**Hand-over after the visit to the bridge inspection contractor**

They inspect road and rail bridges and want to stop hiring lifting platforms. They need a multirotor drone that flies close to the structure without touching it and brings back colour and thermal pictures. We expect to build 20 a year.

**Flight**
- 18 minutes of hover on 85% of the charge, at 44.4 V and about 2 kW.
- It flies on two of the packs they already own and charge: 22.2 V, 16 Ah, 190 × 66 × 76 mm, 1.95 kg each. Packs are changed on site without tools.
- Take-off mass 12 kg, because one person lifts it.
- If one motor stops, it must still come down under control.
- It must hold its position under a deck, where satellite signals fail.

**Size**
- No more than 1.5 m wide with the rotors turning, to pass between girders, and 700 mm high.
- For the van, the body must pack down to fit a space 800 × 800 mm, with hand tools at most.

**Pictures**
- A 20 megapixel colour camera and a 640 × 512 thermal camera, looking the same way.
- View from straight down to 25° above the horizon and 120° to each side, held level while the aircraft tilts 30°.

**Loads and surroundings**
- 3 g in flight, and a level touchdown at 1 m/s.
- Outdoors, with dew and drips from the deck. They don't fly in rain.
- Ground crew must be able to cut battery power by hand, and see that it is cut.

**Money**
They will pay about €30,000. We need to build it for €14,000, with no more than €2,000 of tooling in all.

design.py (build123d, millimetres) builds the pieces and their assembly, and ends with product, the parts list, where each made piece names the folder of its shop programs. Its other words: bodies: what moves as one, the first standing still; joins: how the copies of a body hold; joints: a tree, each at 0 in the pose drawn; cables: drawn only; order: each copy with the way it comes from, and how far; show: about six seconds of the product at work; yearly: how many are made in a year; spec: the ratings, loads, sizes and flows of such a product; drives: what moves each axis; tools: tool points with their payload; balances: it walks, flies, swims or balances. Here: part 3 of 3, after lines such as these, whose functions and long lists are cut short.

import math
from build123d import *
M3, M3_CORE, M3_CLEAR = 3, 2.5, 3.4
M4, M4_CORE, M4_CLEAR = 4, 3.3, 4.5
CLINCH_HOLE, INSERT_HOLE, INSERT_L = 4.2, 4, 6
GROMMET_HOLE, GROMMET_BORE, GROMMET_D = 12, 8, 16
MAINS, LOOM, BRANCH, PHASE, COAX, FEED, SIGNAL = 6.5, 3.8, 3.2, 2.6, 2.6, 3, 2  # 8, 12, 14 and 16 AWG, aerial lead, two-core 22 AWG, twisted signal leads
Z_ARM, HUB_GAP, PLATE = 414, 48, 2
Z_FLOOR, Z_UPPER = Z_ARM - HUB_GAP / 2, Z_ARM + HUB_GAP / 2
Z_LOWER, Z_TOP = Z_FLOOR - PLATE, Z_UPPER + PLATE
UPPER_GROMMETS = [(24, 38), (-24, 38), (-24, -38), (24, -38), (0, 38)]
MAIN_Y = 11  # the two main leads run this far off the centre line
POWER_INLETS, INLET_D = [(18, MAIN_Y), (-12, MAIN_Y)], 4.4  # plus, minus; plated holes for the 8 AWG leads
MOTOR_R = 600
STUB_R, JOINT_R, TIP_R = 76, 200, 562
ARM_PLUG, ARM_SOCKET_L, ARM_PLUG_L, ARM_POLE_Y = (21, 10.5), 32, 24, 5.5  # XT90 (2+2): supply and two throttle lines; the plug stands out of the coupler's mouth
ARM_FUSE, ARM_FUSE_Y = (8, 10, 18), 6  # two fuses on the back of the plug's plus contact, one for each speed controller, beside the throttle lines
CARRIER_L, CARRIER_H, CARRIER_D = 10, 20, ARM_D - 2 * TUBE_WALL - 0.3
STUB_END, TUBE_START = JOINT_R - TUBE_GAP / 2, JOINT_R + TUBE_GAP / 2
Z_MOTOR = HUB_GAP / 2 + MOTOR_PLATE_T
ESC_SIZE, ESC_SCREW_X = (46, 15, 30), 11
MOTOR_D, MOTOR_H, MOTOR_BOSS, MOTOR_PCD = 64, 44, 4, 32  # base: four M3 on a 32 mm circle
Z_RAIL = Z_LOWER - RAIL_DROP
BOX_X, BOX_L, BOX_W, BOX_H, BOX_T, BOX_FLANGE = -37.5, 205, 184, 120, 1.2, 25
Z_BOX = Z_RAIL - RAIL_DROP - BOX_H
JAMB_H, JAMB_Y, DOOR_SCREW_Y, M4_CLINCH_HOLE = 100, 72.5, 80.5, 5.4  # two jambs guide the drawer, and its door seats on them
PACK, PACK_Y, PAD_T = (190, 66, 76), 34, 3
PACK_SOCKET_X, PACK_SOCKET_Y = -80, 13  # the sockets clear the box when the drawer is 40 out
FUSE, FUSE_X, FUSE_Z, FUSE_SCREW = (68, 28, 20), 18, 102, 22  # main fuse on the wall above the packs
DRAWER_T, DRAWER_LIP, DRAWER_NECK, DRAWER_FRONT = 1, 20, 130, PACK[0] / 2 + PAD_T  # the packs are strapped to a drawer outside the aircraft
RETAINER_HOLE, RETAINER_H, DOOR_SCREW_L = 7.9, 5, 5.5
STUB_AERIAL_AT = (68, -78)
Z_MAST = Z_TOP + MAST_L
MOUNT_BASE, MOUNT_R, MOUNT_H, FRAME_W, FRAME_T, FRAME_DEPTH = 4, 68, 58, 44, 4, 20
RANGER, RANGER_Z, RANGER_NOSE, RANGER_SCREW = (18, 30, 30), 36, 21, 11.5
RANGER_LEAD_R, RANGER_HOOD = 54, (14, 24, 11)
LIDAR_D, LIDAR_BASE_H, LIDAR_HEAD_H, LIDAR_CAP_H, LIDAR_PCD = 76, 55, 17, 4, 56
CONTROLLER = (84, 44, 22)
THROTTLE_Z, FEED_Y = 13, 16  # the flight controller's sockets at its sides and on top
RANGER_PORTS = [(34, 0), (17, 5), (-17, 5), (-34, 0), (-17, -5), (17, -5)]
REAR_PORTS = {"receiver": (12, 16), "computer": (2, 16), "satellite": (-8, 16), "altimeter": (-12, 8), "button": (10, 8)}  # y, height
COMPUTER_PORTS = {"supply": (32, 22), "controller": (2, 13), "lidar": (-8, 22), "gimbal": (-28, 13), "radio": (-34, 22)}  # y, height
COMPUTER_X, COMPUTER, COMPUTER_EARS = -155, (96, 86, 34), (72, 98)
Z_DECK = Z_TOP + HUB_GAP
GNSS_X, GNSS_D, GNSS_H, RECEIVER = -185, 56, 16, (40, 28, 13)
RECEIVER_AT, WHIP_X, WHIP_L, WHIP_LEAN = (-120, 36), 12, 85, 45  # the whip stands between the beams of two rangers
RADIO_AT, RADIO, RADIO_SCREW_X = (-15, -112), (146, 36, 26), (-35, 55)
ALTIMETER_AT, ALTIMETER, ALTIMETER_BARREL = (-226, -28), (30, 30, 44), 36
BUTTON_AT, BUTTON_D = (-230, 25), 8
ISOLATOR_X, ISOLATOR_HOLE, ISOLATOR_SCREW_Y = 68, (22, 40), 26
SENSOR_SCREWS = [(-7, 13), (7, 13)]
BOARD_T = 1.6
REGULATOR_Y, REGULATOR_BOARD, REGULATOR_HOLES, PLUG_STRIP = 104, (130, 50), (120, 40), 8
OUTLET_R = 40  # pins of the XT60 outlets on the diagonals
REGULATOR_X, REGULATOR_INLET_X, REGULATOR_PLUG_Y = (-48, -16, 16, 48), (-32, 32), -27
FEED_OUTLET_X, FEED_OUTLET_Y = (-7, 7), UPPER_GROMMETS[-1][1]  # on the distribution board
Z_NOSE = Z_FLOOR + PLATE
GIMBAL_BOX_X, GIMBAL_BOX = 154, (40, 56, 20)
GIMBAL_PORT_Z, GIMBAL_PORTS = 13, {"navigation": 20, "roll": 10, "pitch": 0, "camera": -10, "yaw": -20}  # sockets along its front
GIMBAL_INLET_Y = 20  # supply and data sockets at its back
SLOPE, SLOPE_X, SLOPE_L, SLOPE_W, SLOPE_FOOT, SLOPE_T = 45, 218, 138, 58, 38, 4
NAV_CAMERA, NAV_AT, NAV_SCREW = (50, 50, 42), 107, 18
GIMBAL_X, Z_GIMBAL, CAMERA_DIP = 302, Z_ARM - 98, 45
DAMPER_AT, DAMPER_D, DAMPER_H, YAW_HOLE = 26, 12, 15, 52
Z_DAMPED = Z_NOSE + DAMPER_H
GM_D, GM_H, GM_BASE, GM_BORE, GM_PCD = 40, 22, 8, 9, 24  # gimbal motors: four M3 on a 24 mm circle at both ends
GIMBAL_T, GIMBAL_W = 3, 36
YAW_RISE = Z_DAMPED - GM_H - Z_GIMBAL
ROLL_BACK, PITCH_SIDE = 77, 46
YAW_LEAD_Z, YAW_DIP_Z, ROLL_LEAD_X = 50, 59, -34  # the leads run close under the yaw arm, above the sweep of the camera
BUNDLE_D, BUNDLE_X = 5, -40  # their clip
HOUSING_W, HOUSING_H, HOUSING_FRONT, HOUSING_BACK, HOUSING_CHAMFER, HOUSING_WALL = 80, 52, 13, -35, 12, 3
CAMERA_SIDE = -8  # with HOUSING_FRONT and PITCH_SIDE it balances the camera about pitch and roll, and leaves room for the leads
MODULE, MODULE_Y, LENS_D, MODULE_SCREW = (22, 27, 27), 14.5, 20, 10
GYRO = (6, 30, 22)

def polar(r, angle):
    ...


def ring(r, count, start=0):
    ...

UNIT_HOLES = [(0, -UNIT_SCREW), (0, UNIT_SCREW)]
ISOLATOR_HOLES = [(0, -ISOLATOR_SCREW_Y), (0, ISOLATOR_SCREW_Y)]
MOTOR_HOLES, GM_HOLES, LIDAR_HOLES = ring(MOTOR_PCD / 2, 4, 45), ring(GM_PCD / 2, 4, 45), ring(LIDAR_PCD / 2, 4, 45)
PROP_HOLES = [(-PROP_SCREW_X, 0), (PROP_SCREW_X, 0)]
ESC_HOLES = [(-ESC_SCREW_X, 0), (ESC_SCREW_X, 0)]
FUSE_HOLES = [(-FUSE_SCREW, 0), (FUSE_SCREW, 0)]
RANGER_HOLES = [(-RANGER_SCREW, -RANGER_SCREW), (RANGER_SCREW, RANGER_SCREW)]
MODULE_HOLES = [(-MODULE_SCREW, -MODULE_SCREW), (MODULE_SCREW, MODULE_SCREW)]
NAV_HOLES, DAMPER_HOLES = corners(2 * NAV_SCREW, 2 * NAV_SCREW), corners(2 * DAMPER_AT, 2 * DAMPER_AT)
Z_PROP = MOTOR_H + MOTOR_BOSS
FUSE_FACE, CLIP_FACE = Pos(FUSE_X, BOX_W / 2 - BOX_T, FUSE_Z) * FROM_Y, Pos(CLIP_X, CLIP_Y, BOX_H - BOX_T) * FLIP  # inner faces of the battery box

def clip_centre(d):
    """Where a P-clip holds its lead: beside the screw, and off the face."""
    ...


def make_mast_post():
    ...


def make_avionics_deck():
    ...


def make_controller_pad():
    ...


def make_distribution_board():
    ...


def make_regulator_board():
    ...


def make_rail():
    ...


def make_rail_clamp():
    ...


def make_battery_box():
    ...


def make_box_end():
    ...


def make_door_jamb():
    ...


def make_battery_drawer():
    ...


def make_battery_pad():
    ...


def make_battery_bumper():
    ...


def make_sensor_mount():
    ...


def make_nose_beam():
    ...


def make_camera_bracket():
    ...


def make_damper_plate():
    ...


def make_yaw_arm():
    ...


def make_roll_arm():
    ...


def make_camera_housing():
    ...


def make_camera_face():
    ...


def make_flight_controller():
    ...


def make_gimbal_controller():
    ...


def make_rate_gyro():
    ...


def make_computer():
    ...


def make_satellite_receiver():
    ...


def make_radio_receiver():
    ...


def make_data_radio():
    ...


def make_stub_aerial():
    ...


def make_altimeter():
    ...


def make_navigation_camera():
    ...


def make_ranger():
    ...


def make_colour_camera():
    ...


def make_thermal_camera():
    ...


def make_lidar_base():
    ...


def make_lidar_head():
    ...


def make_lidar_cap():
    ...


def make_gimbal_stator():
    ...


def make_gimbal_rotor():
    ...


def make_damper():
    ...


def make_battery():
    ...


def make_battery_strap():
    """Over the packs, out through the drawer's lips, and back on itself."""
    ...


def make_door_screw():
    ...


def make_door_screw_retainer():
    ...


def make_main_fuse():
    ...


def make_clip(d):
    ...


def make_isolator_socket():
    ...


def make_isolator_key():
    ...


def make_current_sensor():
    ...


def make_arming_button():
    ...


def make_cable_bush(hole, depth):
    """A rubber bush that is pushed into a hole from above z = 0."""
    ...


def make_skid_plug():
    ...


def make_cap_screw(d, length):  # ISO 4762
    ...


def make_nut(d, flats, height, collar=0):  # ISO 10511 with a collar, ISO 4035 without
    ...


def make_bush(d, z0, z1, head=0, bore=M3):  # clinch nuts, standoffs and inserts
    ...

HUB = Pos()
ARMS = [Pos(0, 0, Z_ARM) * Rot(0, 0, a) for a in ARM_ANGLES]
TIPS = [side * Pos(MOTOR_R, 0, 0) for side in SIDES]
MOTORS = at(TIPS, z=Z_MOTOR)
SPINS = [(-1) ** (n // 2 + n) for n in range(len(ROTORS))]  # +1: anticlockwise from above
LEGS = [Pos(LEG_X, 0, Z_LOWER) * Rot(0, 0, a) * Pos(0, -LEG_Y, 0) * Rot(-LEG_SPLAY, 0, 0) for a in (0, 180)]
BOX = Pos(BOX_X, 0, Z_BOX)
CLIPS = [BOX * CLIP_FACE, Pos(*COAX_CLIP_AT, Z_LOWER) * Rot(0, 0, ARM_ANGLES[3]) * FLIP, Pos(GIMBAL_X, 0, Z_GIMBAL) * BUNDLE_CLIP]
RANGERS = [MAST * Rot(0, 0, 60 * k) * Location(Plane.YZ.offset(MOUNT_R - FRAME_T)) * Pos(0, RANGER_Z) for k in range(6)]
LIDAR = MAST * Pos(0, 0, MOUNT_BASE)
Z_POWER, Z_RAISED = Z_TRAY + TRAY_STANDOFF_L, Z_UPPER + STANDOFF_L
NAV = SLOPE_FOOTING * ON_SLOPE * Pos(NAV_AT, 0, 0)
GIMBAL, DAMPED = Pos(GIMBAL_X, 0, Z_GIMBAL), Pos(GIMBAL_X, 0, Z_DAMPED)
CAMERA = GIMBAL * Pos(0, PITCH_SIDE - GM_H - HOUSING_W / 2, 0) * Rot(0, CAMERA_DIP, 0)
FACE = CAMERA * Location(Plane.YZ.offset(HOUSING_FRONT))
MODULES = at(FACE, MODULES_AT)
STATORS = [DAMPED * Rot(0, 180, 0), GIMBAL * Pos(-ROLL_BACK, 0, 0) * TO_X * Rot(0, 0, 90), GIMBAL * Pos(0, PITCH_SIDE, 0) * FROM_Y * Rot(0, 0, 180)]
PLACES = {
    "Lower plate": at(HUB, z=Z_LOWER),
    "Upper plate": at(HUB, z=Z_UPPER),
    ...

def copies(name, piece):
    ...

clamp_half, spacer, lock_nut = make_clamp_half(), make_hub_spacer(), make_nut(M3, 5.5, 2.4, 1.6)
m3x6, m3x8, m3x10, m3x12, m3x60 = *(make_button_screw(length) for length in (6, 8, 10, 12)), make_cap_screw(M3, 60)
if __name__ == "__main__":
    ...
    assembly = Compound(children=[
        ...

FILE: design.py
        *copies("Skid plug", make_skid_plug()),  # Skid plug
        *copies("Rail", make_rail()),  # Rail
        *copies("Rail clamp", make_rail_clamp()),  # Rail clamp
        *copies("Pinch screw", make_cap_screw(M3, 20)),  # Pinch screw, thread lock
        *copies("Rail clamp screw", m3x8),  # Rail clamp screw, thread lock
        *copies("Battery box", make_battery_box()),  # Battery box
        *copies("Box end", make_box_end()),  # Box end
        *copies("Door jamb", make_door_jamb()),  # Door jamb
        *copies("Battery drawer", make_battery_drawer()),  # Battery drawer
        *copies("Clinch nut", make_bush(CLINCH_HOLE, -0.9, 1.5, 6.3)),  # Clinch nut
        *copies("Door nut", make_bush(M4_CLINCH_HOLE, -0.9, 2, 7.9, M4)),  # Door nut
        *copies("Door screw", make_door_screw()),  # Door screw, nylon patch
        *copies("Door screw retainer", make_door_screw_retainer()),  # Door screw retainer
        *copies("End screw", m3x6),  # End screw, thread lock
        *copies("Battery pad", make_battery_pad()),  # Battery pad
        *copies("Battery bumper", make_battery_bumper()),  # Battery bumper
        *copies("Battery", make_battery()),  # Battery
        *copies("Battery strap", make_battery_strap()),  # Battery strap
        *copies("Main fuse", make_main_fuse()),  # Main fuse
        *copies("Fuse screw", m3x8),  # Fuse screw, nylon patch
        *copies("Main lead clip", make_clip(MAINS)),  # Main lead clip
        *copies("Coax clip", make_clip(COAX)),  # Coax clip
        *copies("Gimbal lead clip", make_clip(BUNDLE_D)),  # Gimbal lead clip
        *copies("Clip screw", m3x10),  # Clip screw
        *copies("Gimbal clip screw", m3x12),  # Gimbal clip screw
        *copies("Clip nut", lock_nut),  # Clip nut
        *copies("Stub aerial", make_stub_aerial()),  # Stub aerial
        *copies("Aerial nut", make_nut(6, 10, 3.2)),  # Aerial nut, thread lock
        *copies("Distribution board", make_distribution_board()),  # Distribution board
        *copies("Regulator board", make_regulator_board()),  # Regulator board
        *copies("Board screw", m3x6),  # Board screw, thread lock
        *copies("Current sensor", make_current_sensor()),  # Current sensor
        *copies("Sensor screw", m3x8),  # Sensor screw, nylon patch
        *copies("Isolator socket", make_isolator_socket()),  # Isolator socket
        *copies("Isolator key", make_isolator_key()),  # Isolator key
        *copies("Isolator screw", m3x8),  # Isolator screw, nylon patch
        *copies("Arming button", make_arming_button()),  # Arming button
        *copies("Button nut", make_nut(BUTTON_D, 13, 4)),  # Button nut
        *copies("Controller pad", make_controller_pad()),  # Controller pad
        *copies("Flight controller", make_flight_controller()),  # Flight controller
        *copies("Computer", make_computer()),  # Computer
        *copies("Computer screw", m3x8),  # Computer screw, thread lock
        *copies("Data radio", make_data_radio()),  # Data radio
        *copies("Radio screw", m3x8),  # Radio screw, nylon patch
        *copies("Altimeter", make_altimeter()),  # Altimeter
        *copies("Altimeter screw", m3x8),  # Altimeter screw, nylon patch
        *copies("Deck post", spacer),  # Deck post
        *copies("Avionics deck", make_avionics_deck()),  # Avionics deck
        *copies("Post screw", m3x8),  # Post screw, thread lock
        *copies("Satellite receiver", make_satellite_receiver()),  # Satellite receiver
        *copies("Radio receiver", make_radio_receiver()),  # Radio receiver
        *copies("Receiver screw", m3x8),  # Receiver screw, nylon patch
        *copies("Mast post", make_mast_post()),  # Mast post
        *copies("Sensor mount", make_sensor_mount()),  # Sensor mount
        *copies("Mount screw", m3x10),  # Mount screw, nylon patch
        *copies("Ranger", make_ranger()),  # Ranger
        *copies("Ranger screw", m3x10),  # Ranger screw, nylon patch
        *copies("Lidar base", make_lidar_base()),  # Lidar base
        *copies("Lidar head", make_lidar_head()),  # Lidar head
        *copies("Lidar cap", make_lidar_cap()),  # Lidar cap
        *copies("Lidar screw", m3x10),  # Lidar screw, nylon patch
        *copies("Nose beam", make_nose_beam()),  # Nose beam
        *copies("Nose screw", m3x10),  # Nose screw
        *copies("Foot screw", m3x12),  # Foot screw
        *copies("Nose nut", lock_nut),  # Nose nut
        *copies("Gimbal controller", make_gimbal_controller()),  # Gimbal controller
        *copies("Gimbal controller screw", m3x8),  # Gimbal controller screw, thread lock
        *copies("Camera bracket", make_camera_bracket()),  # Camera bracket
        *copies("Navigation camera", make_navigation_camera()),  # Navigation camera
        *copies("Navigation camera screw", m3x10),  # Navigation camera screw, thread lock
        *copies("Damper", make_damper()),  # Damper
        *copies("Damper screw", m3x6),  # Damper screw, thread lock
        *copies("Damper plate", make_damper_plate()),  # Damper plate
        *copies("Gimbal stator", make_gimbal_stator()),  # Gimbal stator
        *copies("Gimbal rotor", make_gimbal_rotor()),  # Gimbal rotor
        *copies("Stator screw", m3x8),  # Stator screw, thread lock
        *copies("Rotor screw", m3x8),  # Rotor screw, nylon patch
        *copies("Yaw arm", make_yaw_arm()),  # Yaw arm
        *copies("Roll arm", make_roll_arm()),  # Roll arm
        *copies("Gimbal bush", make_cable_bush(GROMMET_HOLE, GIMBAL_T - 0.2)),  # Gimbal bush
        *copies("Camera housing", make_camera_housing()),  # Camera housing
        *copies("Insert", make_bush(INSERT_HOLE, -INSERT_L, 0)),  # Insert
        *copies("Camera face", make_camera_face()),  # Camera face
        *copies("Face screw", m3x8),  # Face screw, nylon patch
        *copies("Colour camera", make_colour_camera()),  # Colour camera
        *copies("Thermal camera", make_thermal_camera()),  # Thermal camera
        *copies("Module screw", m3x8),  # Module screw, thread lock
        *copies("Rate gyro", make_rate_gyro()),  # Rate gyro
    ])


# Screws without a lock nut are locked: by medium thread lock in metal, by a nylon patch where they touch plastics or are undone in the field.
LOCKS = {
    "thread lock": ["Spacer screw", "Tray screw", "Cheek screw", "Controller screw", "Motor screw", "Propeller screw", "Bracket bolt", "Cap screw", "Pinch screw", "Rail clamp screw", "End screw",
                    "Aerial nut", "Board screw", "Computer screw", "Post screw", "Gimbal controller screw", "Navigation camera screw", "Damper screw", "Stator screw", "Module screw"],
    "nylon patch": ["Coupler screw", "Key screw", "Collar screw", "Door screw", "Fuse screw", "Sensor screw", "Isolator screw", "Radio screw", "Altimeter screw", "Receiver screw", "Mount screw", "Ranger screw", "Lidar screw",
                    "Rotor screw", "Face screw", "Collar key screw"],
}


def label(name):
    return ", ".join([name, *(lock for lock, names in LOCKS.items() if name in names)])


def named(name, which=None):
    return [f"{label(name)}-{n}" for n in (which or range(1, len(PLACES[name]) + 1))]


def span(first, last):
    return range(first, last + 1)


def point(place, x=0, y=0, z=0):
    return [round(c, 3) for c in (place * Pos(x, y, z)).position]


def heading(place, way=(0, 0, 1)):
    return [round(c, 5) for c in (place * Pos(way)).position - place.position]


# ---- Pieces

BLACK, RED, SILVER = "#1d1e21 anodised", "#b3141f anodised", "#d4d6d9 anodised"
WHITE = "#f2f2ee paint"
BAR, SHEET, TUBE = "aluminium 6061-T6", "aluminium 5052-H32", "aluminium 7075-T6"
MADE = {
    "Lower plate": (BAR, BLACK), "Upper plate": (BAR, BLACK), "Board tray": (BAR, BLACK), "Hub spacer": (BAR, SILVER), "Deck post": (BAR, RED, "hub_spacer"), "Mast post": (BAR, RED), "Avionics deck": (BAR, SILVER),
    "Root clamp": (BAR, SILVER, "clamp_half"), "Tip clamp": (BAR, SILVER, "clamp_half"), "Arm stub": (TUBE, BLACK), "Arm tube": (TUBE, BLACK), "Arm coupler": (BAR, WHITE),
    "Marker sleeve": ("ASA", "white plastic"), "Socket carrier": ("ASA", "black plastic"), "Motor plate": (BAR, BLACK), "Motor cheek": (BAR, RED), "Propeller cap": (BAR, BLACK),
    "Leg block": (BAR, BLACK), "Leg bracket": (BAR, RED), "Leg cap": (BAR, RED), "Leg": (TUBE, BLACK), "Leg collar": (BAR, RED), "Skid tee": ("acetal (POM)", "black plastic"),
    "Skid": (TUBE, BLACK), "Skid sleeve": ("foam", "black rubber"), "Rail": (BAR, BLACK), "Rail clamp": (BAR, BLACK),
    "Battery box": (SHEET, BLACK), "Box end": (SHEET, BLACK), "Door jamb": (SHEET, BLACK), "Battery drawer": (SHEET, BLACK),
    "Battery pad": ("foam", "black rubber"), "Battery bumper": ("foam", "black rubber"), "Controller pad": ("foam", "black rubber"),
    "Distribution board": ("FR4", "green plastic"), "Regulator board": ("FR4", "green plastic"), "Sensor mount": ("ASA", "#c3e02c plastic"),
    "Nose beam": (SHEET, BLACK), "Camera bracket": (SHEET, WHITE), "Damper plate": (BAR, BLACK), "Yaw arm": (SHEET, BLACK), "Roll arm": (SHEET, BLACK),
    "Camera housing": ("ASA", "black plastic"), "Camera face": (BAR, BLACK),
}
STANDARD = {
    "ISO7380 M3x6": ["End screw", "Board screw", "Damper screw", "Tray screw"],
    "ISO7380 M3x8": ["Spacer screw", "Cheek screw", "Motor screw", "Rail clamp screw", "Sensor screw", "Isolator screw", "Computer screw", "Radio screw", "Altimeter screw", "Post screw", "Receiver screw",
                     "Gimbal controller screw", "Fuse screw", "Stator screw", "Rotor screw", "Face screw", "Module screw", "Key screw"],
    "ISO7380 M3x10": ["Mount screw", "Lidar screw", "Nose screw", "Navigation camera screw", "Clip screw", "Ranger screw"], "ISO7380 M3x12": ["Controller screw", "Foot screw", "Gimbal clip screw", "Collar key screw"],
    "ISO4762 M3x12": ["Coupler screw"], "ISO4762 M3x20": ["Propeller screw", "Pinch screw"], "ISO4762 M4x30": ["Cap screw"], "ISO4762 M3x40": ["Skid bolt"],
    "ISO4762 M3x60": ["Root bolt", "Tip bolt"], "ISO4762 M4x60": ["Bracket bolt"], "ISO10511 M3": ["Root nut", "Tip nut", "Skid nut", "Nose nut", "Clip nut"], "ISO4035 M6x0.75": ["Aerial nut"],
    "STANDOFF M3x8": ["Standoff"], "STANDOFF M3x10": ["Tray standoff"], "CLINCH M3": ["Clinch nut"], "INSERT M3x6": ["Insert"], "ISO4035 M8x0.75": ["Button nut"],
    "CLINCH M4": ["Door nut"], "ISO2338 3x8": ["Root key pin", "Tip key pin", "Coupler pin", "Bracket pin"], "ISO2338 3x6": ["Root pilot pin", "Tip pilot pin", "Block pin", "Tee pin"],
}


def unit(name, material, finish, grams, points=(), z=(0, 7), male=None):
    """A bought unit with its M3 holes, or its male thread (d, pitch), between the heights z."""
    d, pitch = male or (M3, 0.5)
    threads = [{"male": bool(male), "d": d, "pitch": pitch, "from": [x, y, z[0]], "to": [x, y, z[1]]} for x, y in points]
    return {"bought": name, "material": material, "finish": finish, "grams": grams, **({"threads": threads} if threads else {})}


MOTOR = "brushless outrunner motor 5814, 180 rpm/V, 44.4 V 800 W, 24 slots, 22 poles, two 696 ball bearings"
CAPTIVE_SCREW = "floating captive panel screw M4 with knurled knob and self-clinching retainer"
GIMBAL_MOTOR = "brushless gimbal motor 4022, 12 V, 0.2 N m, with 17-bit encoder, two bearings, pin stop and hollow shaft"
LIDAR_UNIT = "360 degree lidar with brushless scan motor and encoder, 10 scans a second, 5 V 3 W"
STEEL, CENTRE = "stainless steel 304", [(0, 0)]
# A unit's material is that of its case or wrap
BOUGHT = {
    "Motor base": unit(MOTOR, BAR, BLACK, 42, MOTOR_HOLES),
    "Motor stator": unit(MOTOR, "electrical steel M270-35A", "dark grey paint", 91),
    "Motor winding": unit(MOTOR, "copper", "copper", 44),
    "Motor bearing": unit(MOTOR, "bearing steel 100Cr6", "steel", 4),
    "Motor bell": unit(MOTOR, BAR, BLACK, 87, PROP_HOLES, (Z_PROP, Z_PROP - 10)),
    "Motor shaft": unit(MOTOR, STEEL, "steel", 13),
    "CCW propeller": unit("carbon propeller 18 x 6.1 inch, anticlockwise", "PA6-GF30", "#34363a plastic", 32),
    "CW propeller": unit("carbon propeller 18 x 6.1 inch, clockwise", "PA6-GF30", "#34363a plastic", 32),
    "Speed controller": unit("brushless speed controller ESC, 12S 60 V 40 A, with telemetry", BAR, SILVER, 32, ESC_HOLES),
    "Battery": unit("lithium polymer battery 6S 22.2 V 16 Ah, 355 Wh, with protection and thermistor", "PVC", "black plastic", 1950),
    "Battery strap": {**unit("hook and loop battery strap 20 x 500", "fabric", "black fabric", 10), "flexible": True},
    "Main fuse": unit("bolt-down MIDI fuse 150 A 58 V in a covered holder", "PA6-GF30", "black plastic", 36, FUSE_HOLES, (0, 9)),
    "Main lead clip": unit("nylon P-clip for 6.5 cable", "PA6", "black plastic", 1),
    "Coax clip": unit("nylon P-clip for 2.6 cable", "PA6", "black plastic", 0.5),
    "Gimbal lead clip": unit("nylon P-clip for 5 cable", "PA6", "black plastic", 0.7),
    "Arm socket": unit("XT90 (2+2) socket, 45 A, with two signal contacts", "PA6", "yellow plastic", 9),
    "Arm plug": unit("XT90 (2+2) plug, 45 A, with two signal contacts", "PA6", "yellow plastic", 8),
    "Arm fuse": unit("twin fuse 2 x 25 A 58 V in a potted case, for the plus contact of an XT90 plug", "PA6-GF30", "black plastic", 4),
    "Isolator socket": unit("isolator panel socket with two AS150 contacts, 60 V 150 A", "PA6-GF30", "black plastic", 34, ISOLATOR_HOLES),
    "Isolator key": unit("anti-spark isolator loop key with two AS150 pins, 60 V 150 A", "PA6-GF30", "red plastic", 18),
    "Arming button": unit("arming push button switch, 8 mm panel thread, 5 V", BAR, RED, 5, CENTRE, (0, -12), (BUTTON_D, 0.75)),
    "Current sensor": unit("Hall current sensor 200 A, 5 V", "PBT-GF30", "blue plastic", 16, SENSOR_SCREWS),
    "Flight controller": unit("flight controller with gyros, accelerometers and barometer, two 5 V inlets each with an analogue input, sealed latching sockets, 2.5 W", "ABS", "#d8d2cf plastic", 70),

    "Computer": unit("onboard computer with heat sink, 12 V 20 W", BAR, "#3a3a3e paint", 260),
    "Data radio": unit("data radio 2.4 GHz, 12 V 4 W", "ASA", "white plastic", 100),
    "Stub aerial": unit("stub aerial 2.4 GHz with bulkhead thread", "TPU", "black rubber", 14, CENTRE, (0, 9), (6, 0.75)),
    "Satellite receiver": unit("satellite receiver and compass, 5 V 0.5 W", "ASA", "#dcdad4 plastic", 36, UNIT_HOLES),
    "Radio receiver": unit("radio control receiver with whip aerial, 5 V 0.5 W", "ABS", "black plastic", 22, UNIT_HOLES),
    "Altimeter": unit("laser altimeter 100 m, 5 V 1 W", "ABS", "#e4e4ea plastic", 45, UNIT_HOLES),
    "Ranger": unit("time-of-flight range sensor, 5 V 0.3 W", "ABS", "black plastic", 12, RANGER_HOLES, (0, -7)),
    "Lidar base": unit(LIDAR_UNIT, BAR, BLACK, 190, LIDAR_HOLES),
    "Lidar head": unit(LIDAR_UNIT, "PC", "black plastic", 55),
    "Lidar cap": unit(LIDAR_UNIT, BAR, SILVER, 15),
    "Navigation camera": unit("machine vision camera, 12 V 3 W", BAR, BLACK, 110, NAV_HOLES),
    "Gimbal controller": unit("three-axis brushless gimbal controller with video switch, 12 V 3 A", BAR, "#16341f paint", 50, UNIT_HOLES),
    "Gimbal stator": unit(GIMBAL_MOTOR, BAR, BLACK, 42, GM_HOLES),
    "Gimbal rotor": unit(GIMBAL_MOTOR, BAR, BLACK, 30, GM_HOLES, (GM_H, GM_H - 6.5)),
    "Colour camera": unit("colour camera module 20 megapixel with lens, 5 V 2 W", BAR, BLACK, 55, MODULE_HOLES, (0, -7)),
    "Thermal camera": unit("thermal camera module 640 x 512 with lens, 5 V 1 W", BAR, BLACK, 40, MODULE_HOLES, (0, -7)),
    "Rate gyro": unit("rate gyro and camera interface module, 12 V 0.5 W", "ABS", "green plastic", 8),
    "Damper": {**unit("rubber bobbin mount 12 x 15, 30 Shore A, M3 female both ends", "rubber NR", "black rubber", 3),
               "threads": [{"male": False, "d": M3, "pitch": 0.5, "from": [0, 0, a], "to": [0, 0, b]} for a, b in ((0, 5), (DAMPER_H, DAMPER_H - 5))]},
    "Grommet": unit("rubber grommet, 8 bore, for a 12 hole", "rubber EPDM", "black rubber", 1),
    "Arm bush": unit("ribbed rubber cable bush for a 38 hole", "rubber EPDM", "black rubber", 1.5),
    "Gimbal bush": unit("ribbed rubber cable bush for a 12 hole", "rubber EPDM", "black rubber", 0.2),
    "Skid plug": unit("rubber tube plug for 25 tube", "rubber EPDM", "black rubber", 9),
    "Collar screw": unit("knurled thumb screw DIN 464 M4x16", BAR, RED, 4, CENTRE, (0, -16), (M4, 0.7)),
    "Door screw": unit(CAPTIVE_SCREW, STEEL, BLACK, 4, CENTRE, (0, -DOOR_SCREW_L), (M4, 0.7)),
    "Door screw retainer": unit(CAPTIVE_SCREW, STEEL, "steel", 3),
}
PIECES = {name: {"folder": (*folder, name.lower().replace(" ", "_"))[0], "material": material, "finish": finish} for name, (material, finish, *folder) in MADE.items()}
STAINLESS = {"material": STEEL, "finish": "stainless steel"}  # A2-70 screws and nuts, against dew and drips (the open airframe is not flown in rain); M3 takes 0.9 N m, M4 2 N m, and M3 through plastics 0.15 N m
PIECES |= {label(name): {"bought": size, **(STAINLESS if size.startswith("ISO") else {})} for size, names in STANDARD.items() for name in names} | {label(name): piece for name, piece in BOUGHT.items()}
PIECES[label("Bracket bolt")] |= {"material": "zinc-plated steel 8.8", "finish": "steel"}  # a touchdown pulls 4.4 kN on the inner ones, more than stainless M4 bears

# ---- Axes

ROTOR_NAMES = [f"{arm} {level} rotor" for arm in ("front left", "rear left", "rear right", "front right") for level in ("upper", "lower")]
PROP_NAMES = [f"{'CCW' if spin > 0 else 'CW'} propeller-{SPINS[:n + 1].count(spin)}" for n, spin in enumerate(SPINS)]
# The yaw motor floats on the four dampers, and the battery drawer pulls out once its two captive screws are undone; both count as frame here
BODIES = {
    "frame": ["Lower plate-1"],
    **{name: [f"Motor bell-{n}", f"Motor shaft-{n}", PROP_NAMES[n - 1], f"Propeller cap-{n}", *named("Propeller screw", (2 * n - 1, 2 * n))] for n, name in enumerate(ROTOR_NAMES, 1)},
    "lidar head": ["Lidar head-1", "Lidar cap-1"],
    "yaw link": ["Gimbal rotor-1", "Yaw arm-1", "Gimbal stator-2", "Gimbal lead clip-1", "Gimbal clip screw-1", "Clip nut-3",
                 *named("Gimbal bush", span(2, 4)), *named("Rotor screw", span(1, 4)), *named("Stator screw", span(5, 8))],
    "roll link": ["Gimbal rotor-2", "Roll arm-1", "Gimbal stator-3", *named("Gimbal bush", span(5, 7)), *named("Rotor screw", span(5, 8)), *named("Stator screw", span(9, 12))],
    "camera": ["Gimbal rotor-3", *named("Rotor screw", span(9, 12)),
               *(copy for name in ("Camera housing", "Insert", "Camera face", "Face screw", "Colour camera", "Thermal camera", "Module screw", "Rate gyro") for copy in named(name))],
}
GIMBAL_AXES = [("gimbal yaw", "frame", "yaw link", [0, 0, 1], [-150, 150], 0.2), ("gimbal roll", "yaw link", "roll link", [1, 0, 0], [-40, 40], 0.2),
               ("gimbal pitch", "roll link", "camera", [0, 1, 0], [-55 - CAMERA_DIP, 120 - CAMERA_DIP], 0.1)]
JOINTS = [
    *({"name": name, "type": "hinge", "on": "frame", "moves": name, "at": point(motor, z=MOTOR_H / 2), "axis": [0, 0, 1]} for name, motor in zip(ROTOR_NAMES, MOTORS)),
    {"name": "lidar scan", "type": "hinge", "on": "frame", "moves": "lidar head", "at": point(LIDAR, z=LIDAR_BASE_H), "axis": [0, 0, 1]},
    *({"name": name, "type": "hinge", "on": on, "moves": moves, "at": point(stator, z=GM_H / 2), "axis": axis, "range": travel} for (name, on, moves, axis, travel, _), stator in zip(GIMBAL_AXES, STATORS)),
]
# A rotor motor gives 0.053 N m an ampere: 0.45 N m in hover, 0.7 for good (13 A, 17 W in the copper, 10 kPa in the air gap), and 1.0 at 6,500 rpm (19 A, 800 W), which lifts 2.1 times the weight.
DRIVES = [
    *({"joint": name, "by": [f"Motor stator-{n}", f"Motor bell-{n}"], "rated": 0.7, "peak": 1.0, "speed": 6500 * 6} for n, name in enumerate(ROTOR_NAMES, 1)),
    {"joint": "lidar scan", "by": ["Lidar base-1", "Lidar head-1"], "rated": 0.01, "peak": 0.03, "speed": 3600},
    *({"joint": axis[0], "by": [f"Gimbal stator-{n}", f"Gimbal rotor-{n}"], "rated": axis[-1], "peak": 0.3, "speed": 90} for n, axis in enumerate(GIMBAL_AXES, 1)),
]


def pairs(first, second, numbers, how):
    return [[copy, f"{second}-{n}", how] for copy, n in zip(named(first), numbers)]


def seated(name, hosts, how):
    """Joins the copies in turn to their hosts, so many to each."""
    return [[copy, host, how] for copy, host in zip(named(name), (host for host, count in hosts.items() for _ in range(count)))]


LOW, HIGH = ([n for n in span(1, 16) if (n - 1) // 2 % 2 == side] for side in (1, 0))  # the clamp halves under and over the tubes
JOINS = [
    *(join for end in ("Root", "Tip") for pin, halves in (("key", HIGH), ("pilot", LOW)) for join in pairs(f"{end} {pin} pin", f"{end} clamp", halves, "press")),
    *pairs("Coupler pin", "Arm coupler", (1, 1, 2, 2, 3, 3, 4, 4), "press"), *pairs("Block pin", "Leg block", (1, 1, 2, 2), "press"), *pairs("Bracket pin", "Leg bracket", (1, 2), "press"), *pairs("Tee pin", "Skid tee", (1, 2), "press"),
    *pairs("Socket carrier", "Arm stub", span(1, 4), "glue"), *pairs("Arm socket", "Socket carrier", span(1, 4), "glue"),
    *pairs("Root clamp", "Arm stub", [n // 4 + 1 for n in range(16)], "clamp"), *pairs("Tip clamp", "Arm tube", [n // 4 + 1 for n in range(16)], "clamp"),
    *(join for one, other in (("Arm coupler", "Arm stub"), ("Arm coupler", "Arm tube"), ("Leg bracket", "Leg"), ("Leg cap", "Leg"), ("Leg collar", "Leg"), ("Leg", "Skid tee")) for join in pairs(one, other, span(1, 4), "clamp")),
    *pairs("Rail clamp", "Rail", (1, 2) * 4, "clamp"),
    *pairs("Marker sleeve", "Arm tube", (2, 4), "glue"), *pairs("Skid sleeve", "Skid", (1, 1, 2, 2), "glue"), *pairs("Skid plug", "Skid", (1, 1, 2, 2), "press"),
    *seated("Grommet", {"Lower plate-1": 2, "Board tray-1": 2, "Upper plate-1": 5}, "snap"),
    *seated("Arm bush", dict.fromkeys(named("Arm stub") + named("Arm tube"), 1), "press"), *seated("Gimbal bush", {"Damper plate-1": 1, "Yaw arm-1": 3, "Roll arm-1": 3}, "press"),
    # Standoffs and nuts are self-clinching: the sheet flows into a groove under a knurl
    *seated("Standoff", {"Upper plate-1": 10}, "press"), *seated("Tray standoff", {"Board tray-1": 4}, "press"), *seated("Clinch nut", {"Door jamb-1": 2, "Door jamb-2": 2, "Box end-1": 4, "Lower plate-1": 4}, "press"),
    *pairs("Door nut", "Door jamb", (1, 2), "press"), *pairs("Door screw retainer", "Battery drawer", (1, 1), "press"),
    *seated("Insert", {"Camera housing-1": 4}, "press"),  # knurled, and melted in
    # The straps close on themselves by hook and loop
    *([strap, pack, "tie"] for strap in named("Battery strap") for pack in named("Battery")), *pairs("Battery strap", "Battery drawer", (1, 1), "tie"),
    # Pads, flight controller and gyro are stuck on with acrylic adhesive tape
    ["Battery pad-1", "Battery drawer-1", "glue"], ["Battery bumper-1", "Battery drawer-1", "glue"], ["Controller pad-1", "Upper plate-1", "glue"], ["Flight controller-1", "Controller pad-1", "glue"], ["Rate gyro-1", "Camera housing-1", "glue"],
    ["Isolator key-1", "Isolator socket-1", "press"], *pairs("Arm plug", "Arm socket", span(1, 4), "press"),  # their sprung pins hold them, and a hand pulls them out
    *pairs("Arm fuse", "Arm plug", span(1, 4), "glue"),  # soldered to the plug's plus contact, and potted
]


# ---- Order of assembly

def put(name, which=None, way=(0, 0, 1), travel=70):
    """Steps that bring copies in along their own `way`; those that come from one side share a step."""
    sides = {}
    for copy in named(name, which):
        sides.setdefault(tuple(heading(PLACES[name][int(copy.rpartition("-")[2]) - 1], way)), []).append(copy)
    return [{"put": group, "from": list(side), "travel": travel} for side, group in sides.items()]


def aside(group, steps, side, travel=80):
    return [{"group": group, "steps": steps}, {"put": ["@" + group], "from": side, "travel": travel}]


def first(name, n=1):
    return [{"put": [f"{name}-{n}"]}]


def together(copies, side, travel=70):
    return [{"put": copies, "from": side, "travel": travel}]


def four(n):
    return span(4 * n - 3, 4 * n)


def two(n):
    return 2 * n - 1, 2 * n


ABOVE, BELOW = [0, 0, 1], [0, 0, -1]


def clamp_halves(end, pin, arms):
    """The pin is pressed into each half; a lower half drops on to its plate by it, an upper half on to the tube."""
    halves = HIGH if pin == "key" else LOW
    return [step for k in arms for n in two(k) for step in aside(f"{end} {pin} clamp {n}".lower(), [*first(f"{end} clamp", halves[n - 1]), *put(f"{end} {pin} pin", [n], BELOW, 15)], ABOVE, 40)]


def motor_pod(n):
    motor = [f"Motor {part}-{n}" for part in ("base", "stator", "winding", "bell", "shaft")] + named("Motor bearing", two(n))
    return [*first("Motor plate", n), *together(motor, heading(MOTORS[n - 1])), *put("Motor screw", four(n))]


def cheek(n):
    return aside(f"cheek {n}", [*first("Motor cheek", n), *put("Speed controller", [n]), *put("Controller screw", two(n))], ABOVE)


def stub(n):
    return aside(f"stub {n}", [*first("Arm stub", n), *put("Arm bush", [n], travel=8), *put("Socket carrier", [n], travel=20), *put("Arm socket", [n], travel=30)], ABOVE)


def arm(n):
    """Stacked on the bench from the lower motor plate up, each piece on its pins; then plugged in, and pushed home in its coupler."""
    upper, lower, outward = *two(n), heading(ARMS[n - 1], (1, 0, 0))
    marker = put("Marker sleeve", [n // 2], travel=240) if n % 2 == 0 else []
    stack = [*motor_pod(lower), *cheek(upper), *cheek(lower), *put("Cheek screw", four(lower)), *clamp_halves("Tip", "pilot", [n]),
             *aside(f"tube {n}", [*first("Arm tube", n), *marker, *put("Arm bush", [n + 4], travel=8)], ABOVE), *clamp_halves("Tip", "key", [n]),
             *aside(f"motor {upper}", motor_pod(upper), ABOVE), *put("Cheek screw", four(upper)), *put("Tip bolt", four(n)), *put("Tip nut", four(n))]
    return [*aside(f"coupler {n}", [*first("Arm coupler", n), *put("Coupler pin", two(n), BELOW, 15)], outward), *put("Key screw", [upper], travel=15), *aside(f"plug {n}", [*first("Arm plug", n), *put("Arm fuse", [n], travel=20)], outward, 30),
            *aside(f"arm {n}", stack, outward), *put("Key screw", [lower], travel=15), *put("Coupler screw", four(n), travel=30)]


def rail(n):
    """The clamps are threaded on to the rail first, which lines them up while their screws are tightened."""
    return aside(f"rail {n}", [*first("Rail", n), *(step for clamp, x in ((n, -1), (n + 4, -1), (n + 2, 1), (n + 6, 1)) for step in together([f"Rail clamp-{clamp}"], [x, 0, 0]))], BELOW)


def leg_block(n):
    return aside(f"leg block {n}", [*first("Leg block", n), *put("Block pin", two(n), BELOW, 15)], ABOVE)


def leg_bracket(n):
    return aside(f"leg bracket {n}", [*first("Leg bracket", n), *put("Bracket pin", [n], BELOW, 30)], BELOW)


def undercarriage(n):
    return aside(f"leg {n}", [*first("Skid tee", n), *put("Tee pin", [n], BELOW, 15), *put("Skid", [n], (1, 0, 0), 320), *put("Skid bolt", [n]), *put("Skid nut", [n]),
                              *put("Skid sleeve", [2 * n - 1], (-1, 0, 0), 140), *put("Skid sleeve", [2 * n], (1, 0, 0), 140), *put("Skid plug", two(n)),
                              *aside(f"leg tube {n}", [*first("Leg", n), *put("Leg collar", [n], BELOW)], heading(LEGS[n - 1])),
                              *put("Collar key screw", [n], travel=20), *put("Collar screw", [n])], heading(LEGS[n - 1], (0, -1, 0)), 40)


def jamb(n):
    return aside(f"jamb {n}", [*first("Door jamb", n), *put("Clinch nut", two(n), travel=20), *put("Door nut", [n], travel=20)], [-1, 0, 0], 40)


def gimbal_motor(n, way):
    return together([f"Gimbal stator-{n}", f"Gimbal rotor-{n}"], heading(STATORS[n - 1], (0, 0, way)), 30)


# Leads are drawn through and plugged in as the pieces go on, which is no step here
ORDER = [
    *first("Lower plate"), *put("Clinch nut", four(3)), *put("Grommet", (1, 2)), *put("Coax clip"), *put("Clip screw", [2]), *put("Clip nut", [2]), *rail(1), *rail(2), *put("Rail clamp screw", span(1, 8)), *put("Pinch screw", four(1)),
    *put("Hub spacer"), *put("Spacer screw", span(1, 8)), *put("Current sensor"), *put("Sensor screw"),
    *put("Nose beam"), *put("Nose screw"), *put("Nose nut", span(1, 4)), *put("Gimbal controller"), *put("Gimbal controller screw"),
    *clamp_halves("Root", "pilot", span(1, 4)), *(step for n in span(1, 4) for step in stub(n)), *clamp_halves("Root", "key", span(1, 4)), *leg_block(1), *leg_block(2),
    *aside("top", [*first("Upper plate"), *put("Standoff", way=BELOW), *put("Grommet", span(5, 9)), *put("Deck post"), *put("Mast post"), *put("Post screw", span(1, 10)),
                   *put("Isolator socket"), *put("Isolator screw"), *put("Altimeter"), *put("Altimeter screw"), *put("Arming button"), *put("Button nut")], ABOVE, 120),
    *put("Spacer screw", span(9, 16)), *put("Root nut", travel=6), *put("Root bolt"),  # the nuts are held under the plate, four of them over the rails, while the bolts are driven in
    *aside("tray", [*first("Board tray"), *put("Tray standoff", way=BELOW), *put("Grommet", (3, 4)), *put("Distribution board"), *put("Board screw", span(1, 4))], BELOW), *put("Tray screw"),
    *aside("box", [*first("Battery box"), *put("Stub aerial", way=BELOW), *put("Aerial nut"), *put("Main lead clip"), *put("Clip screw", [1]), *put("Clip nut", [1]), *put("Main fuse"), *put("Fuse screw")], BELOW),
    *put("Rail clamp screw", span(9, 16), travel=140), *put("Pinch screw", four(2)),
    *jamb(1), *jamb(2), *aside("box end", [*first("Box end"), *put("Clinch nut", four(2), travel=20)], [1, 0, 0]), *put("End screw"),
    *leg_bracket(1), *leg_bracket(2), *put("Bracket bolt"), *undercarriage(1), *undercarriage(2), *put("Leg cap", way=(0, -1, 0)), *put("Cap screw"),
    *(step for n in span(1, 4) for step in arm(n)),
    *put("Controller pad", travel=120), *put("Flight controller", travel=120), *put("Regulator board"), *put("Board screw", span(5, 8)), *put("Computer"), *put("Computer screw"), *put("Data radio"), *put("Radio screw"),
    *aside("deck", [*first("Avionics deck"), *put("Satellite receiver"), *put("Radio receiver"), *put("Receiver screw")], ABOVE), *put("Post screw", span(11, 14)),
    *aside("sensor ring", [*first("Sensor mount"), *({"put": [copy], "path": [heading(place, (0, 0, -10)), [0, 0, 60]]} for copy, place in zip(named("Ranger"), RANGERS)), *put("Ranger screw"),
                           *together(["Lidar base-1", "Lidar head-1", "Lidar cap-1"], ABOVE), *put("Lidar screw")], ABOVE), *put("Mount screw"),
    *put("Damper"), *put("Damper screw", span(1, 4)),
    *aside("yaw motor", [*first("Damper plate"), *put("Gimbal bush", [1]), *gimbal_motor(1, 1), *put("Stator screw", four(1))], ABOVE), *put("Damper screw", span(5, 8)),
    *aside("navigation camera", [*first("Camera bracket"), *put("Navigation camera"), *put("Navigation camera screw")], ABOVE), *put("Foot screw"), *put("Nose nut", span(5, 8)),
    *aside("yaw arm", [*first("Yaw arm"), *put("Gimbal bush", span(2, 4), travel=20), *put("Gimbal lead clip"), *put("Gimbal clip screw"), *put("Clip nut", [3])], BELOW),
    *put("Rotor screw", four(1)), *gimbal_motor(2, 1), *put("Stator screw", four(2)),
    *put("Roll arm", way=BELOW), *put("Gimbal bush", span(5, 7), travel=20), *put("Rotor screw", four(2)), *gimbal_motor(3, 1), *put("Stator screw", four(3)),
    *put("Camera housing", way=(0, -1, 0)), *put("Rotor screw", four(3), travel=95), *put("Insert"), *put("Rate gyro"),
    *aside("cameras", [*first("Camera face"), *put("Colour camera", way=BELOW), *put("Thermal camera", way=BELOW), *put("Module screw")], heading(FACE)), *put("Face screw"),
    *aside("drawer", [*first("Battery drawer"), *(step for n in (1, 2) for step in together([*named("Door screw retainer", [n]), *named("Door screw", [n])], [-1, 0, 0], 20)),
                      *put("Battery pad"), *put("Battery bumper", way=BELOW, travel=30), *put("Battery", travel=130), {"put": named("Battery strap"), "in_place": "threaded"}], [-1, 0, 0], 220),
    *(step for name, motor in zip(PROP_NAMES, MOTORS) for step in together([name], heading(motor))), *put("Propeller cap"), *put("Propeller screw"),
    *put("Isolator key", travel=20),
]


# ---- Cables

def lead(d, colour, *stretches):
    """A cable through corner points, each stretch (body, place, points); corners are rounded to four diameters where there is room."""
    marks = [(body, Vector(point(place, *p))) for body, place, points in stretches for p in points]
    ways = [(b - a).normalized() for (_, a), (_, b) in zip(marks, marks[1:])]
    wanted = [0, *(max(4 * d * math.tan(math.radians(a.get_angle(b) / 2)), d) for a, b in zip(ways, ways[1:])), 0]
    through = [(*marks[0], ways[0])]
    for k, (body, corner) in enumerate(marks[1:-1], 1):
        cut = wanted[k] * min(1, *(0.96 * (marks[k + s][1] - corner).length / (wanted[k] + wanted[k + s]) for s in (-1, 1)))
        through += [(body, corner - ways[k - 1] * cut, ways[k - 1]), (body, corner + ways[k] * cut, ways[k])]
    through.append((*marks[-1], ways[-1]))
    return {"d": d, "finish": f"{colour} rubber", "through": [[body, [round(c, 2) for c in p], [round(c, 3) for c in way]] for body, p, way in through]}


def fixed(d, colour, *points, place=HUB):
    return lead(d, colour, ("frame", place, points))


Z_SOCKET = Z_BOX + BOX_T + DRAWER_T + PAD_T + PACK[2] + 10
Z_FC, Z_PLUG, Z_TERMINAL = Z_TOP + PAD_T + CONTROLLER[2], Z_RAISED + BOARD_T, Z_TOP - 16
FC_X, FC_Y, PLUG_Y = CONTROLLER[0] / 2, CONTROLLER[1] / 2, REGULATOR_Y + REGULATOR_PLUG_Y
PC_FRONT = COMPUTER_X + COMPUTER[0] / 2
ESC_IN = MOTOR_R - ESC_SIZE[0] / 2
GC_BACK, GC_FRONT = GIMBAL_BOX_X - GIMBAL_BOX[0] / 2, GIMBAL_BOX_X + GIMBAL_BOX[0] / 2
Z_GC = Z_NOSE + GIMBAL_PORT_Z
GYRO_X = HOUSING_BACK + HOUSING_WALL + GYRO[0] / 2
RADIO_FRONT, RADIO_BACK = RADIO_AT[0] + RADIO[0] / 2, RADIO_AT[0] - RADIO[0] / 2
FUSE_IN, CLIPPED = point(BOX * FUSE_FACE, -FUSE[0] / 2, 0, FUSE[2] / 2), point(CLIPS[0], 0, *clip_centre(MAINS))
Z_MAINS, Z_COAX_LOOP, LAY = Z_LOWER - 28, Z_ARM - 90, 1  # LAY: half the pitch of the four gimbal leads in their bundle


def from_pack(y, *loop, z=0):
    """Up from a pack's socket, then through corners (forward of it, y) at height z; that loop pays out as the drawer is pulled."""
    x = BOX_X + PACK_SOCKET_X
    return [(x, y, Z_SOCKET), (x, y, Z_SOCKET + 28), *((x + forward, side, z) for forward, side in loop)]


def helix(start, end, r, angle, turns):
    """Corners of a lead that is coiled along x."""
    steps = round(6 * turns)
    return [(start + (end - start) * k / steps, *polar(r, angle + 360 * turns * k / steps)) for k in range(steps + 1)]


def from_controller(port, run):
    """The first two corners of a lead that leaves a socket at the back of the flight controller."""
    y, z = REAR_PORTS[port]
    return [(-FC_X - x, y, Z_TOP + PAD_T + z) for x in (0, run)]


def from_computer(port, run):
    y, z = COMPUTER_PORTS[port]
    return [(PC_FRONT + x, y, Z_RAISED + z) for x in (0, run)]


def from_gimbal_box(port, run=14, rise=0):
    return [(GC_FRONT + x, GIMBAL_PORTS[port], Z_GC + rise) for x in (0, run)]


def hub_loom(k):
    """From the hub to the socket of arm k. One coil in the supply pair lets the tray down."""
    (gx, gy), drop, socket = UPPER_GROMMETS[k], Z_POWER + BOARD_T + 4 - Z_ARM, STUB_END - CARRIER_L
    supply = [fixed(LOOM, colour, (OUTLET_R, 3.6 * pole, drop), *helix(STUB_R + 12, STUB_R + 78, 13, 270 + 17 * pole, 1), (socket - 14, ARM_POLE_Y * pole, 0), (socket, ARM_POLE_Y * pole, 0), place=ARMS[k])
              for colour, pole in (("red", 1), ("black", -1))]
    x, z = {side: gx - 1.5 * side * math.copysign(1, gy) for side in (1, -1)}, Z_TOP + PAD_T + THROTTLE_Z
    return supply + [lead(SIGNAL, "white", ("frame", HUB, [(x[side], math.copysign(FC_Y, gy), z), (x[side], gy, z), (x[side], gy, Z_ARM + 6)]),
                          ("frame", ARMS[k], [(STUB_R, 2 * side, 3), (socket, 0, 3 * side)])) for side in (1, -1)]


def arm_loom(k):
    """From the plug of arm k to its two speed controllers. The coils give 80, so the arm draws out far enough to be unplugged."""
    plug = STUB_END - CARRIER_L + ARM_SOCKET_L + ARM_PLUG_L
    fused = plug + ARM_FUSE[2]  # the plus leads start behind their fuses
    cores = [(BRANCH, "red", (ARM_POLE_Y, -1.7), 1, 5), (BRANCH, "red", (ARM_POLE_Y, 1.7), -1, 5), (SIGNAL, "white", (0, 3), -1, 0),
             (BRANCH, "black", (-ARM_POLE_Y, 1.7), -1, -5), (BRANCH, "black", (-ARM_POLE_Y, -1.7), 1, -5), (SIGNAL, "white", (0, -3), 1, 0)]  # at the plug; side and height at the controller
    return [fixed(d, colour, (fused if colour == "red" else plug, *pin), (fused + 10, *pin), *helix(fused + 26, TIP_R - 52, 12.5, 60 * n - 30, 3.25), (TIP_R - 26, 11 * side, z), (ESC_IN, 16.2 * side, z), place=ARMS[k])
            for n, (d, colour, pin, side, z) in enumerate(cores)]


def gimbal_lead(colour, port, y, w):
    """From the gimbal controller down the hollow yaw shaft, and back through the clip under the yaw arm; y and w are its place in the bundle."""
    over, held = Z_DAMPED + 13 - Z_GIMBAL + w, YAW_RISE - GIMBAL_T - clip_centre(BUNDLE_D)[1] - w
    return [SIGNAL, colour, ("frame", HUB, [*from_gimbal_box(port, rise=w), (SLOPE_X + 5, y, Z_GIMBAL + over)]), ("frame", GIMBAL, [(w, y, over)]),
            ("yaw link", GIMBAL, [(w, y, YAW_DIP_Z - w), (BUNDLE_X + 10, y, held), (BUNDLE_X - 10, y, held)])]


def past_roll(y, w):
    back = w - ROLL_BACK - 18
    return ("yaw link", GIMBAL, [(8 - ROLL_BACK, y, YAW_LEAD_Z - w), (back, y, YAW_LEAD_Z - w), (back, y, w)])


# Supply rails
#   44.4 V (50.4 V full), 45 A in hover, 146 A peak: two packs in series, 150 A fuse, current sensor, isolator key, distribution board (8 AWG).
#     Plus and minus lie side by side all the way, so that their fields cancel at the compass.
#     Four XT60 outlets of 36 A peak feed the arm sockets (12 AWG), each arm plug two 40 A speed controllers through a 25 A fuse each (14 AWG, 18 A each), and each of these its motor by three phase leads (16 AWG).
#     Feeds A and B, each with its own 5 A fuse, plug and lead, go to the two halves of the regulator board; there every converter has a fuse before and after it.
#   5 V A (feed A) and 5 V B (feed B), 3 A each, red leads with four-way plugs: the two inlets of the flight controller, which feeds receivers, altimeter, rangers and current sensor through their leads.
#     These two leads have four 24 AWG cores: the voltage of the feed divided by 19, 5 V, and two returns. By the first the flight controller warns, and lands, when the packs run low.
#   12 V A, 2.25 A of 3 A, black lead with a two-way plug: computer, which feeds lidar and data radio through their leads.
#   12 V B, 1.2 A of 3 A, likewise: gimbal controller, which drives the three gimbal motors and reads their encoders by one lead each, and feeds the gyro and the three cameras.
# Signals: one throttle lead from the flight controller through the arm plug to each speed controller; the rotors have no encoders or brakes.
# Each lead of 3 mm and less that stands alone is a cable of several cores, with its own return; plugs are left undrawn, but for those of the arms
# Stopping: the arming button and the radio's motor cut stop all eight speed controllers through the flight controller; the isolator key breaks the 44.4 V rail.
CABLES = [
    fixed(MAINS, "red", *from_pack(PACK_Y - PACK_SOCKET_Y, (48, -6), (68, 26), (4, FUSE_IN[1]), z=FUSE_IN[2]), FUSE_IN),
    fixed(MAINS, "red", *(point(BOX * FUSE_FACE, FUSE[0] / 2 + run, 0, FUSE[2] / 2) for run in (0, 23)), (40, 42, Z_MAINS - 10), (ISOLATOR_X, MAIN_Y, Z_MAINS + 1), (ISOLATOR_X, MAIN_Y, Z_TERMINAL)),
    fixed(MAINS, "red", (ISOLATOR_X, -MAIN_Y, Z_TERMINAL), (ISOLATOR_X, -MAIN_Y, Z_MAINS), (*POWER_INLETS[0], Z_MAINS), (*POWER_INLETS[0], Z_POWER)),
    fixed(MAINS, "black", *from_pack(PACK_SOCKET_Y - PACK_Y, (38, -16), (48, 12), (-12, CLIPPED[1]), z=CLIPPED[2]), (26, *CLIPPED[1:]), (30, 22, Z_MAINS - 12), (*POWER_INLETS[1], Z_MAINS - 12), (*POWER_INLETS[1], Z_POWER)),
    fixed(MAINS, "black", *from_pack(PACK_Y + PACK_SOCKET_Y), *from_pack(-PACK_Y - PACK_SOCKET_Y)[::-1]),
    *(cable for k in range(len(ARMS)) for cable in hub_loom(k) + arm_loom(k)),
    *(fixed(PHASE, "black", (ESC_SIZE[0] / 2, 21, 7 * i - 4), (56 - 3.5 * i, 21, 7 * i - 4), (56 - 3.5 * i, -3.5 * i, Z_MOTOR + 3.5), (MOTOR_D / 2 + 3, -3.5 * i, Z_MOTOR + 3.5), place=tip) for tip in TIPS for i in (-1, 0, 1)),
    *(fixed(FEED, "yellow", *((start, FEED_OUTLET_Y, z) for z in (Z_POWER + BOARD_T, Z_ARM)), *((math.copysign(1.7, start), FEED_OUTLET_Y + 1, z) for z in (Z_UPPER - 6, Z_FC + 14)), (end, PLUG_Y, Z_FC + 14), (end, PLUG_Y, Z_PLUG))
      for start, end in zip(FEED_OUTLET_X, REGULATOR_INLET_X)),
    *(fixed(FEED, "red", (x, PLUG_Y, Z_PLUG), (x, PLUG_Y, Z_FC + 24), (x, FEED_Y, Z_FC + 24), (x, FEED_Y, Z_FC)) for x in REGULATOR_X[1:3]),
    fixed(FEED, "black", *from_computer("supply", 28), (REGULATOR_X[0], PLUG_Y, Z_FC + 6), (REGULATOR_X[0], PLUG_Y, Z_PLUG)),
    fixed(FEED, "black", (REGULATOR_X[3], PLUG_Y, Z_PLUG), (REGULATOR_X[3], PLUG_Y, Z_FC + 4), (106, GIMBAL_INLET_Y, Z_FC + 4), (106, GIMBAL_INLET_Y, Z_GC), (GC_BACK, GIMBAL_INLET_Y, Z_GC)),
    fixed(FEED, "blue", *from_computer("gimbal", 27), (-50, -68, Z_TOP + 12), (60, -68, Z_TOP + 12), (106, -GIMBAL_INLET_Y, Z_TOP + 12), (106, -GIMBAL_INLET_Y, Z_GC), (GC_BACK, -GIMBAL_INLET_Y, Z_GC)),
    fixed(FEED, "white", *from_computer("radio", 29), (-78, -76, Z_FC), (RADIO_BACK - 24, -84, Z_FC), (RADIO_BACK - 24, RADIO_AT[1], Z_RAISED + 13), (RADIO_BACK, RADIO_AT[1], Z_RAISED + 13)),
    fixed(FEED, "black", *from_computer("lidar", 22), (-56, -10, Z_MAST - 18), (0, 0, Z_MAST - 18), (0, 0, Z_MAST + MOUNT_BASE)),
    fixed(SIGNAL, "white", from_controller("computer", 0)[0], from_computer("controller", 0)[0]),
    fixed(SIGNAL, "black", *from_controller("satellite", 18), (-74, -42, Z_DECK + 6), (GNSS_X, -42, Z_DECK + 6), (GNSS_X, -GNSS_D / 2, Z_DECK + 6)),
    fixed(SIGNAL, "red", *from_controller("receiver", 20), (-82, RECEIVER_AT[1], Z_DECK + 8), (RECEIVER_AT[0] + RECEIVER[0] / 2, RECEIVER_AT[1], Z_DECK + 8)),
    fixed(SIGNAL, "black", *from_controller("altimeter", 30), (-72, -22, Z_ARM + 8), (ALTIMETER_AT[0] + ALTIMETER[0] / 2, -22, Z_ARM + 8)),
    *(fixed(SIGNAL - 0.5, "red", *((x, y + s, z) for x, y, z in from_controller("button", 30)), (-72, 20 + s, Z_ARM - 4), (BUTTON_AT[0] + s, BUTTON_AT[1] + s, Z_ARM - 4), (BUTTON_AT[0] + s, BUTTON_AT[1], Z_TOP - 17)) for s in (-2, 2)),
    fixed(SIGNAL, "black", *((ISOLATOR_X - 8, 25, z) for z in (Z_FLOOR + 14, Z_ARM)), (0, 20, Z_ARM), *((0, FEED_OUTLET_Y - 2.4, z) for z in (Z_ARM + 8, Z_TOP + PAD_T + THROTTLE_Z)), (0, FC_Y, Z_TOP + PAD_T + THROTTLE_Z)),
    *(fixed(SIGNAL, "red", (*top, Z_MAST + RANGER_Z - RANGER[2] / 2), (*top, Z_MAST - 26), (*port, Z_FC + 20), (*port, Z_FC)) for top, port in zip(ring(RANGER_LEAD_R, 6), RANGER_PORTS)),
    fixed(COAX, "black", (RADIO_FRONT, RADIO_AT[1], Z_RAISED + 13), (RADIO_FRONT + 14, RADIO_AT[1], Z_RAISED + 13), (60, -140, Z_RAISED + 2), (56, -138, Z_LOWER - 20),
          *[(106 + x, -136 + k / 3, Z_COAX_LOOP + z) for k, (x, z) in enumerate(ring(51, 36, 180)[:26])], *(point(CLIPS[1], x, *clip_centre(COAX)) for x in (20, -20)), (58, -50, Z_RAIL - 4), (BOX_X + STUB_AERIAL_AT[0], -48, Z_RAIL - 8),
          (BOX_X + STUB_AERIAL_AT[0], -48, Z_RAIL - 32), (BOX_X + STUB_AERIAL_AT[0], STUB_AERIAL_AT[1], Z_RAIL - 40), (BOX_X + STUB_AERIAL_AT[0], STUB_AERIAL_AT[1], Z_BOX + 9)),
    lead(FEED, "black", ("frame", HUB, [*from_gimbal_box("navigation", 24), (SLOPE_X - 4, 44, Z_NOSE + 28)]), ("frame", NAV, [(-30, 44, -20), (0, 44, -20), (0, NAV_CAMERA[1] / 2, -20)])),
    fixed(SIGNAL, "black", *from_gimbal_box("yaw"), (SLOPE_X, -4, Z_GC + 7), (GIMBAL_X - 56, -4, Z_GC + 7), (GIMBAL_X - 36, 0, Z_DAMPED - GM_BASE / 2), (GIMBAL_X - GM_D / 2 - 4, 0, Z_DAMPED - GM_BASE / 2)),
    lead(*gimbal_lead("black", "roll", LAY, LAY), ("yaw link", GIMBAL, [(GM_BASE / 2 - ROLL_BACK, 38, YAW_LEAD_Z - 10), (GM_BASE / 2 - ROLL_BACK, 38, 0), (GM_BASE / 2 - ROLL_BACK, GM_D / 2 + 4, 0)])),
    lead(*gimbal_lead("red", "pitch", LAY, -LAY), past_roll(LAY, -LAY), ("roll link", GIMBAL, [(-44, LAY, -LAY), (-44, PITCH_SIDE - GM_BASE / 2, -4), (-GM_D / 2 - 4, PITCH_SIDE - GM_BASE / 2, -4)])),
    *(lead(*gimbal_lead(colour, "camera", -LAY, w), past_roll(-LAY, w), ("roll link", GIMBAL, [(-41.5, -LAY, w), (-41.5, 24, w), (ROLL_LEAD_X, 39, w), (ROLL_LEAD_X, PITCH_SIDE + 17, w), (0, PITCH_SIDE + 17, w)]),
           ("camera", CAMERA, [(0, HOUSING_W / 2 - 12, w), (GYRO_X, HOUSING_W / 2 - 12, w), (GYRO_X, CAMERA_SIDE + GYRO[1] / 2, w)])) for colour, w in (("blue", -LAY), ("black", LAY))),
    *(lead(SIGNAL, "white", ("camera", CAMERA, [(x, CAMERA_SIDE + y, -7) for x in (GYRO_X + GYRO[0] / 2, HOUSING_FRONT - MODULE[0])])) for y in (-8, 8)),
]


def spin(turns):
    """All rotors, each its own way round, and the lidar."""
    return {**{name: 360 * turns * way for name, way in zip(ROTOR_NAMES, SPINS)}, "lidar scan": 120 * turns}


product = {
    "name": "Bridge inspection drone, coaxial multirotor",
    "yearly": 20,
    "pieces": PIECES,
    "bodies": BODIES,
    "joins": JOINS,
    "joints": JOINTS,
    "drives": DRIVES,
    "tools": [{"on": "Colour camera-1", "at": point(MODULES[0], z=20), "payload_kg": 0}],
    "balances": True,
    "cables": CABLES,
    "order": ORDER,
    "show": [
        {"move": {**spin(0.5), "gimbal pitch": -75}, "seconds": 1, "steady": True},
        {"move": {**spin(1), "gimbal yaw": -90, "gimbal pitch": -45, "gimbal roll": 40}, "seconds": 1, "steady": True},
        {"move": {**spin(2), "gimbal yaw": 90, "gimbal roll": -40}, "seconds": 2, "steady": True},
        {"move": {**spin(2.6), "gimbal yaw": 0, "gimbal roll": 0, "gimbal pitch": 45}, "seconds": 1, "steady": True},
        {"move": {**spin(3), "gimbal pitch": 0}, "seconds": 0.6},
    ],
    # In aluminium it weighs about 13.7 kg. On 85% of the charge it hovers for 18 minutes at 2 kW (210 W at each shaft), and for 14 if it takes 2.5 kW (0.55 N m a motor)
    "spec": {"grams": 12000, "volts": 44.4, "watts": 2000, "run_hours": 0.3, "use": "outdoor", "rpm": 4500,
             "loads": [*({"on": copy, "newtons": 35, "way": ABOVE} for copy in named("Motor base", (1, 2))),  # full thrust of one pair
                       {"on": "Battery box-1", "newtons": 115}, {"on": "Battery drawer-1", "newtons": 420, "way": BELOW}]},  # the packs at 3 g in flight, and at 11 g in a touchdown at 1 m/s
}
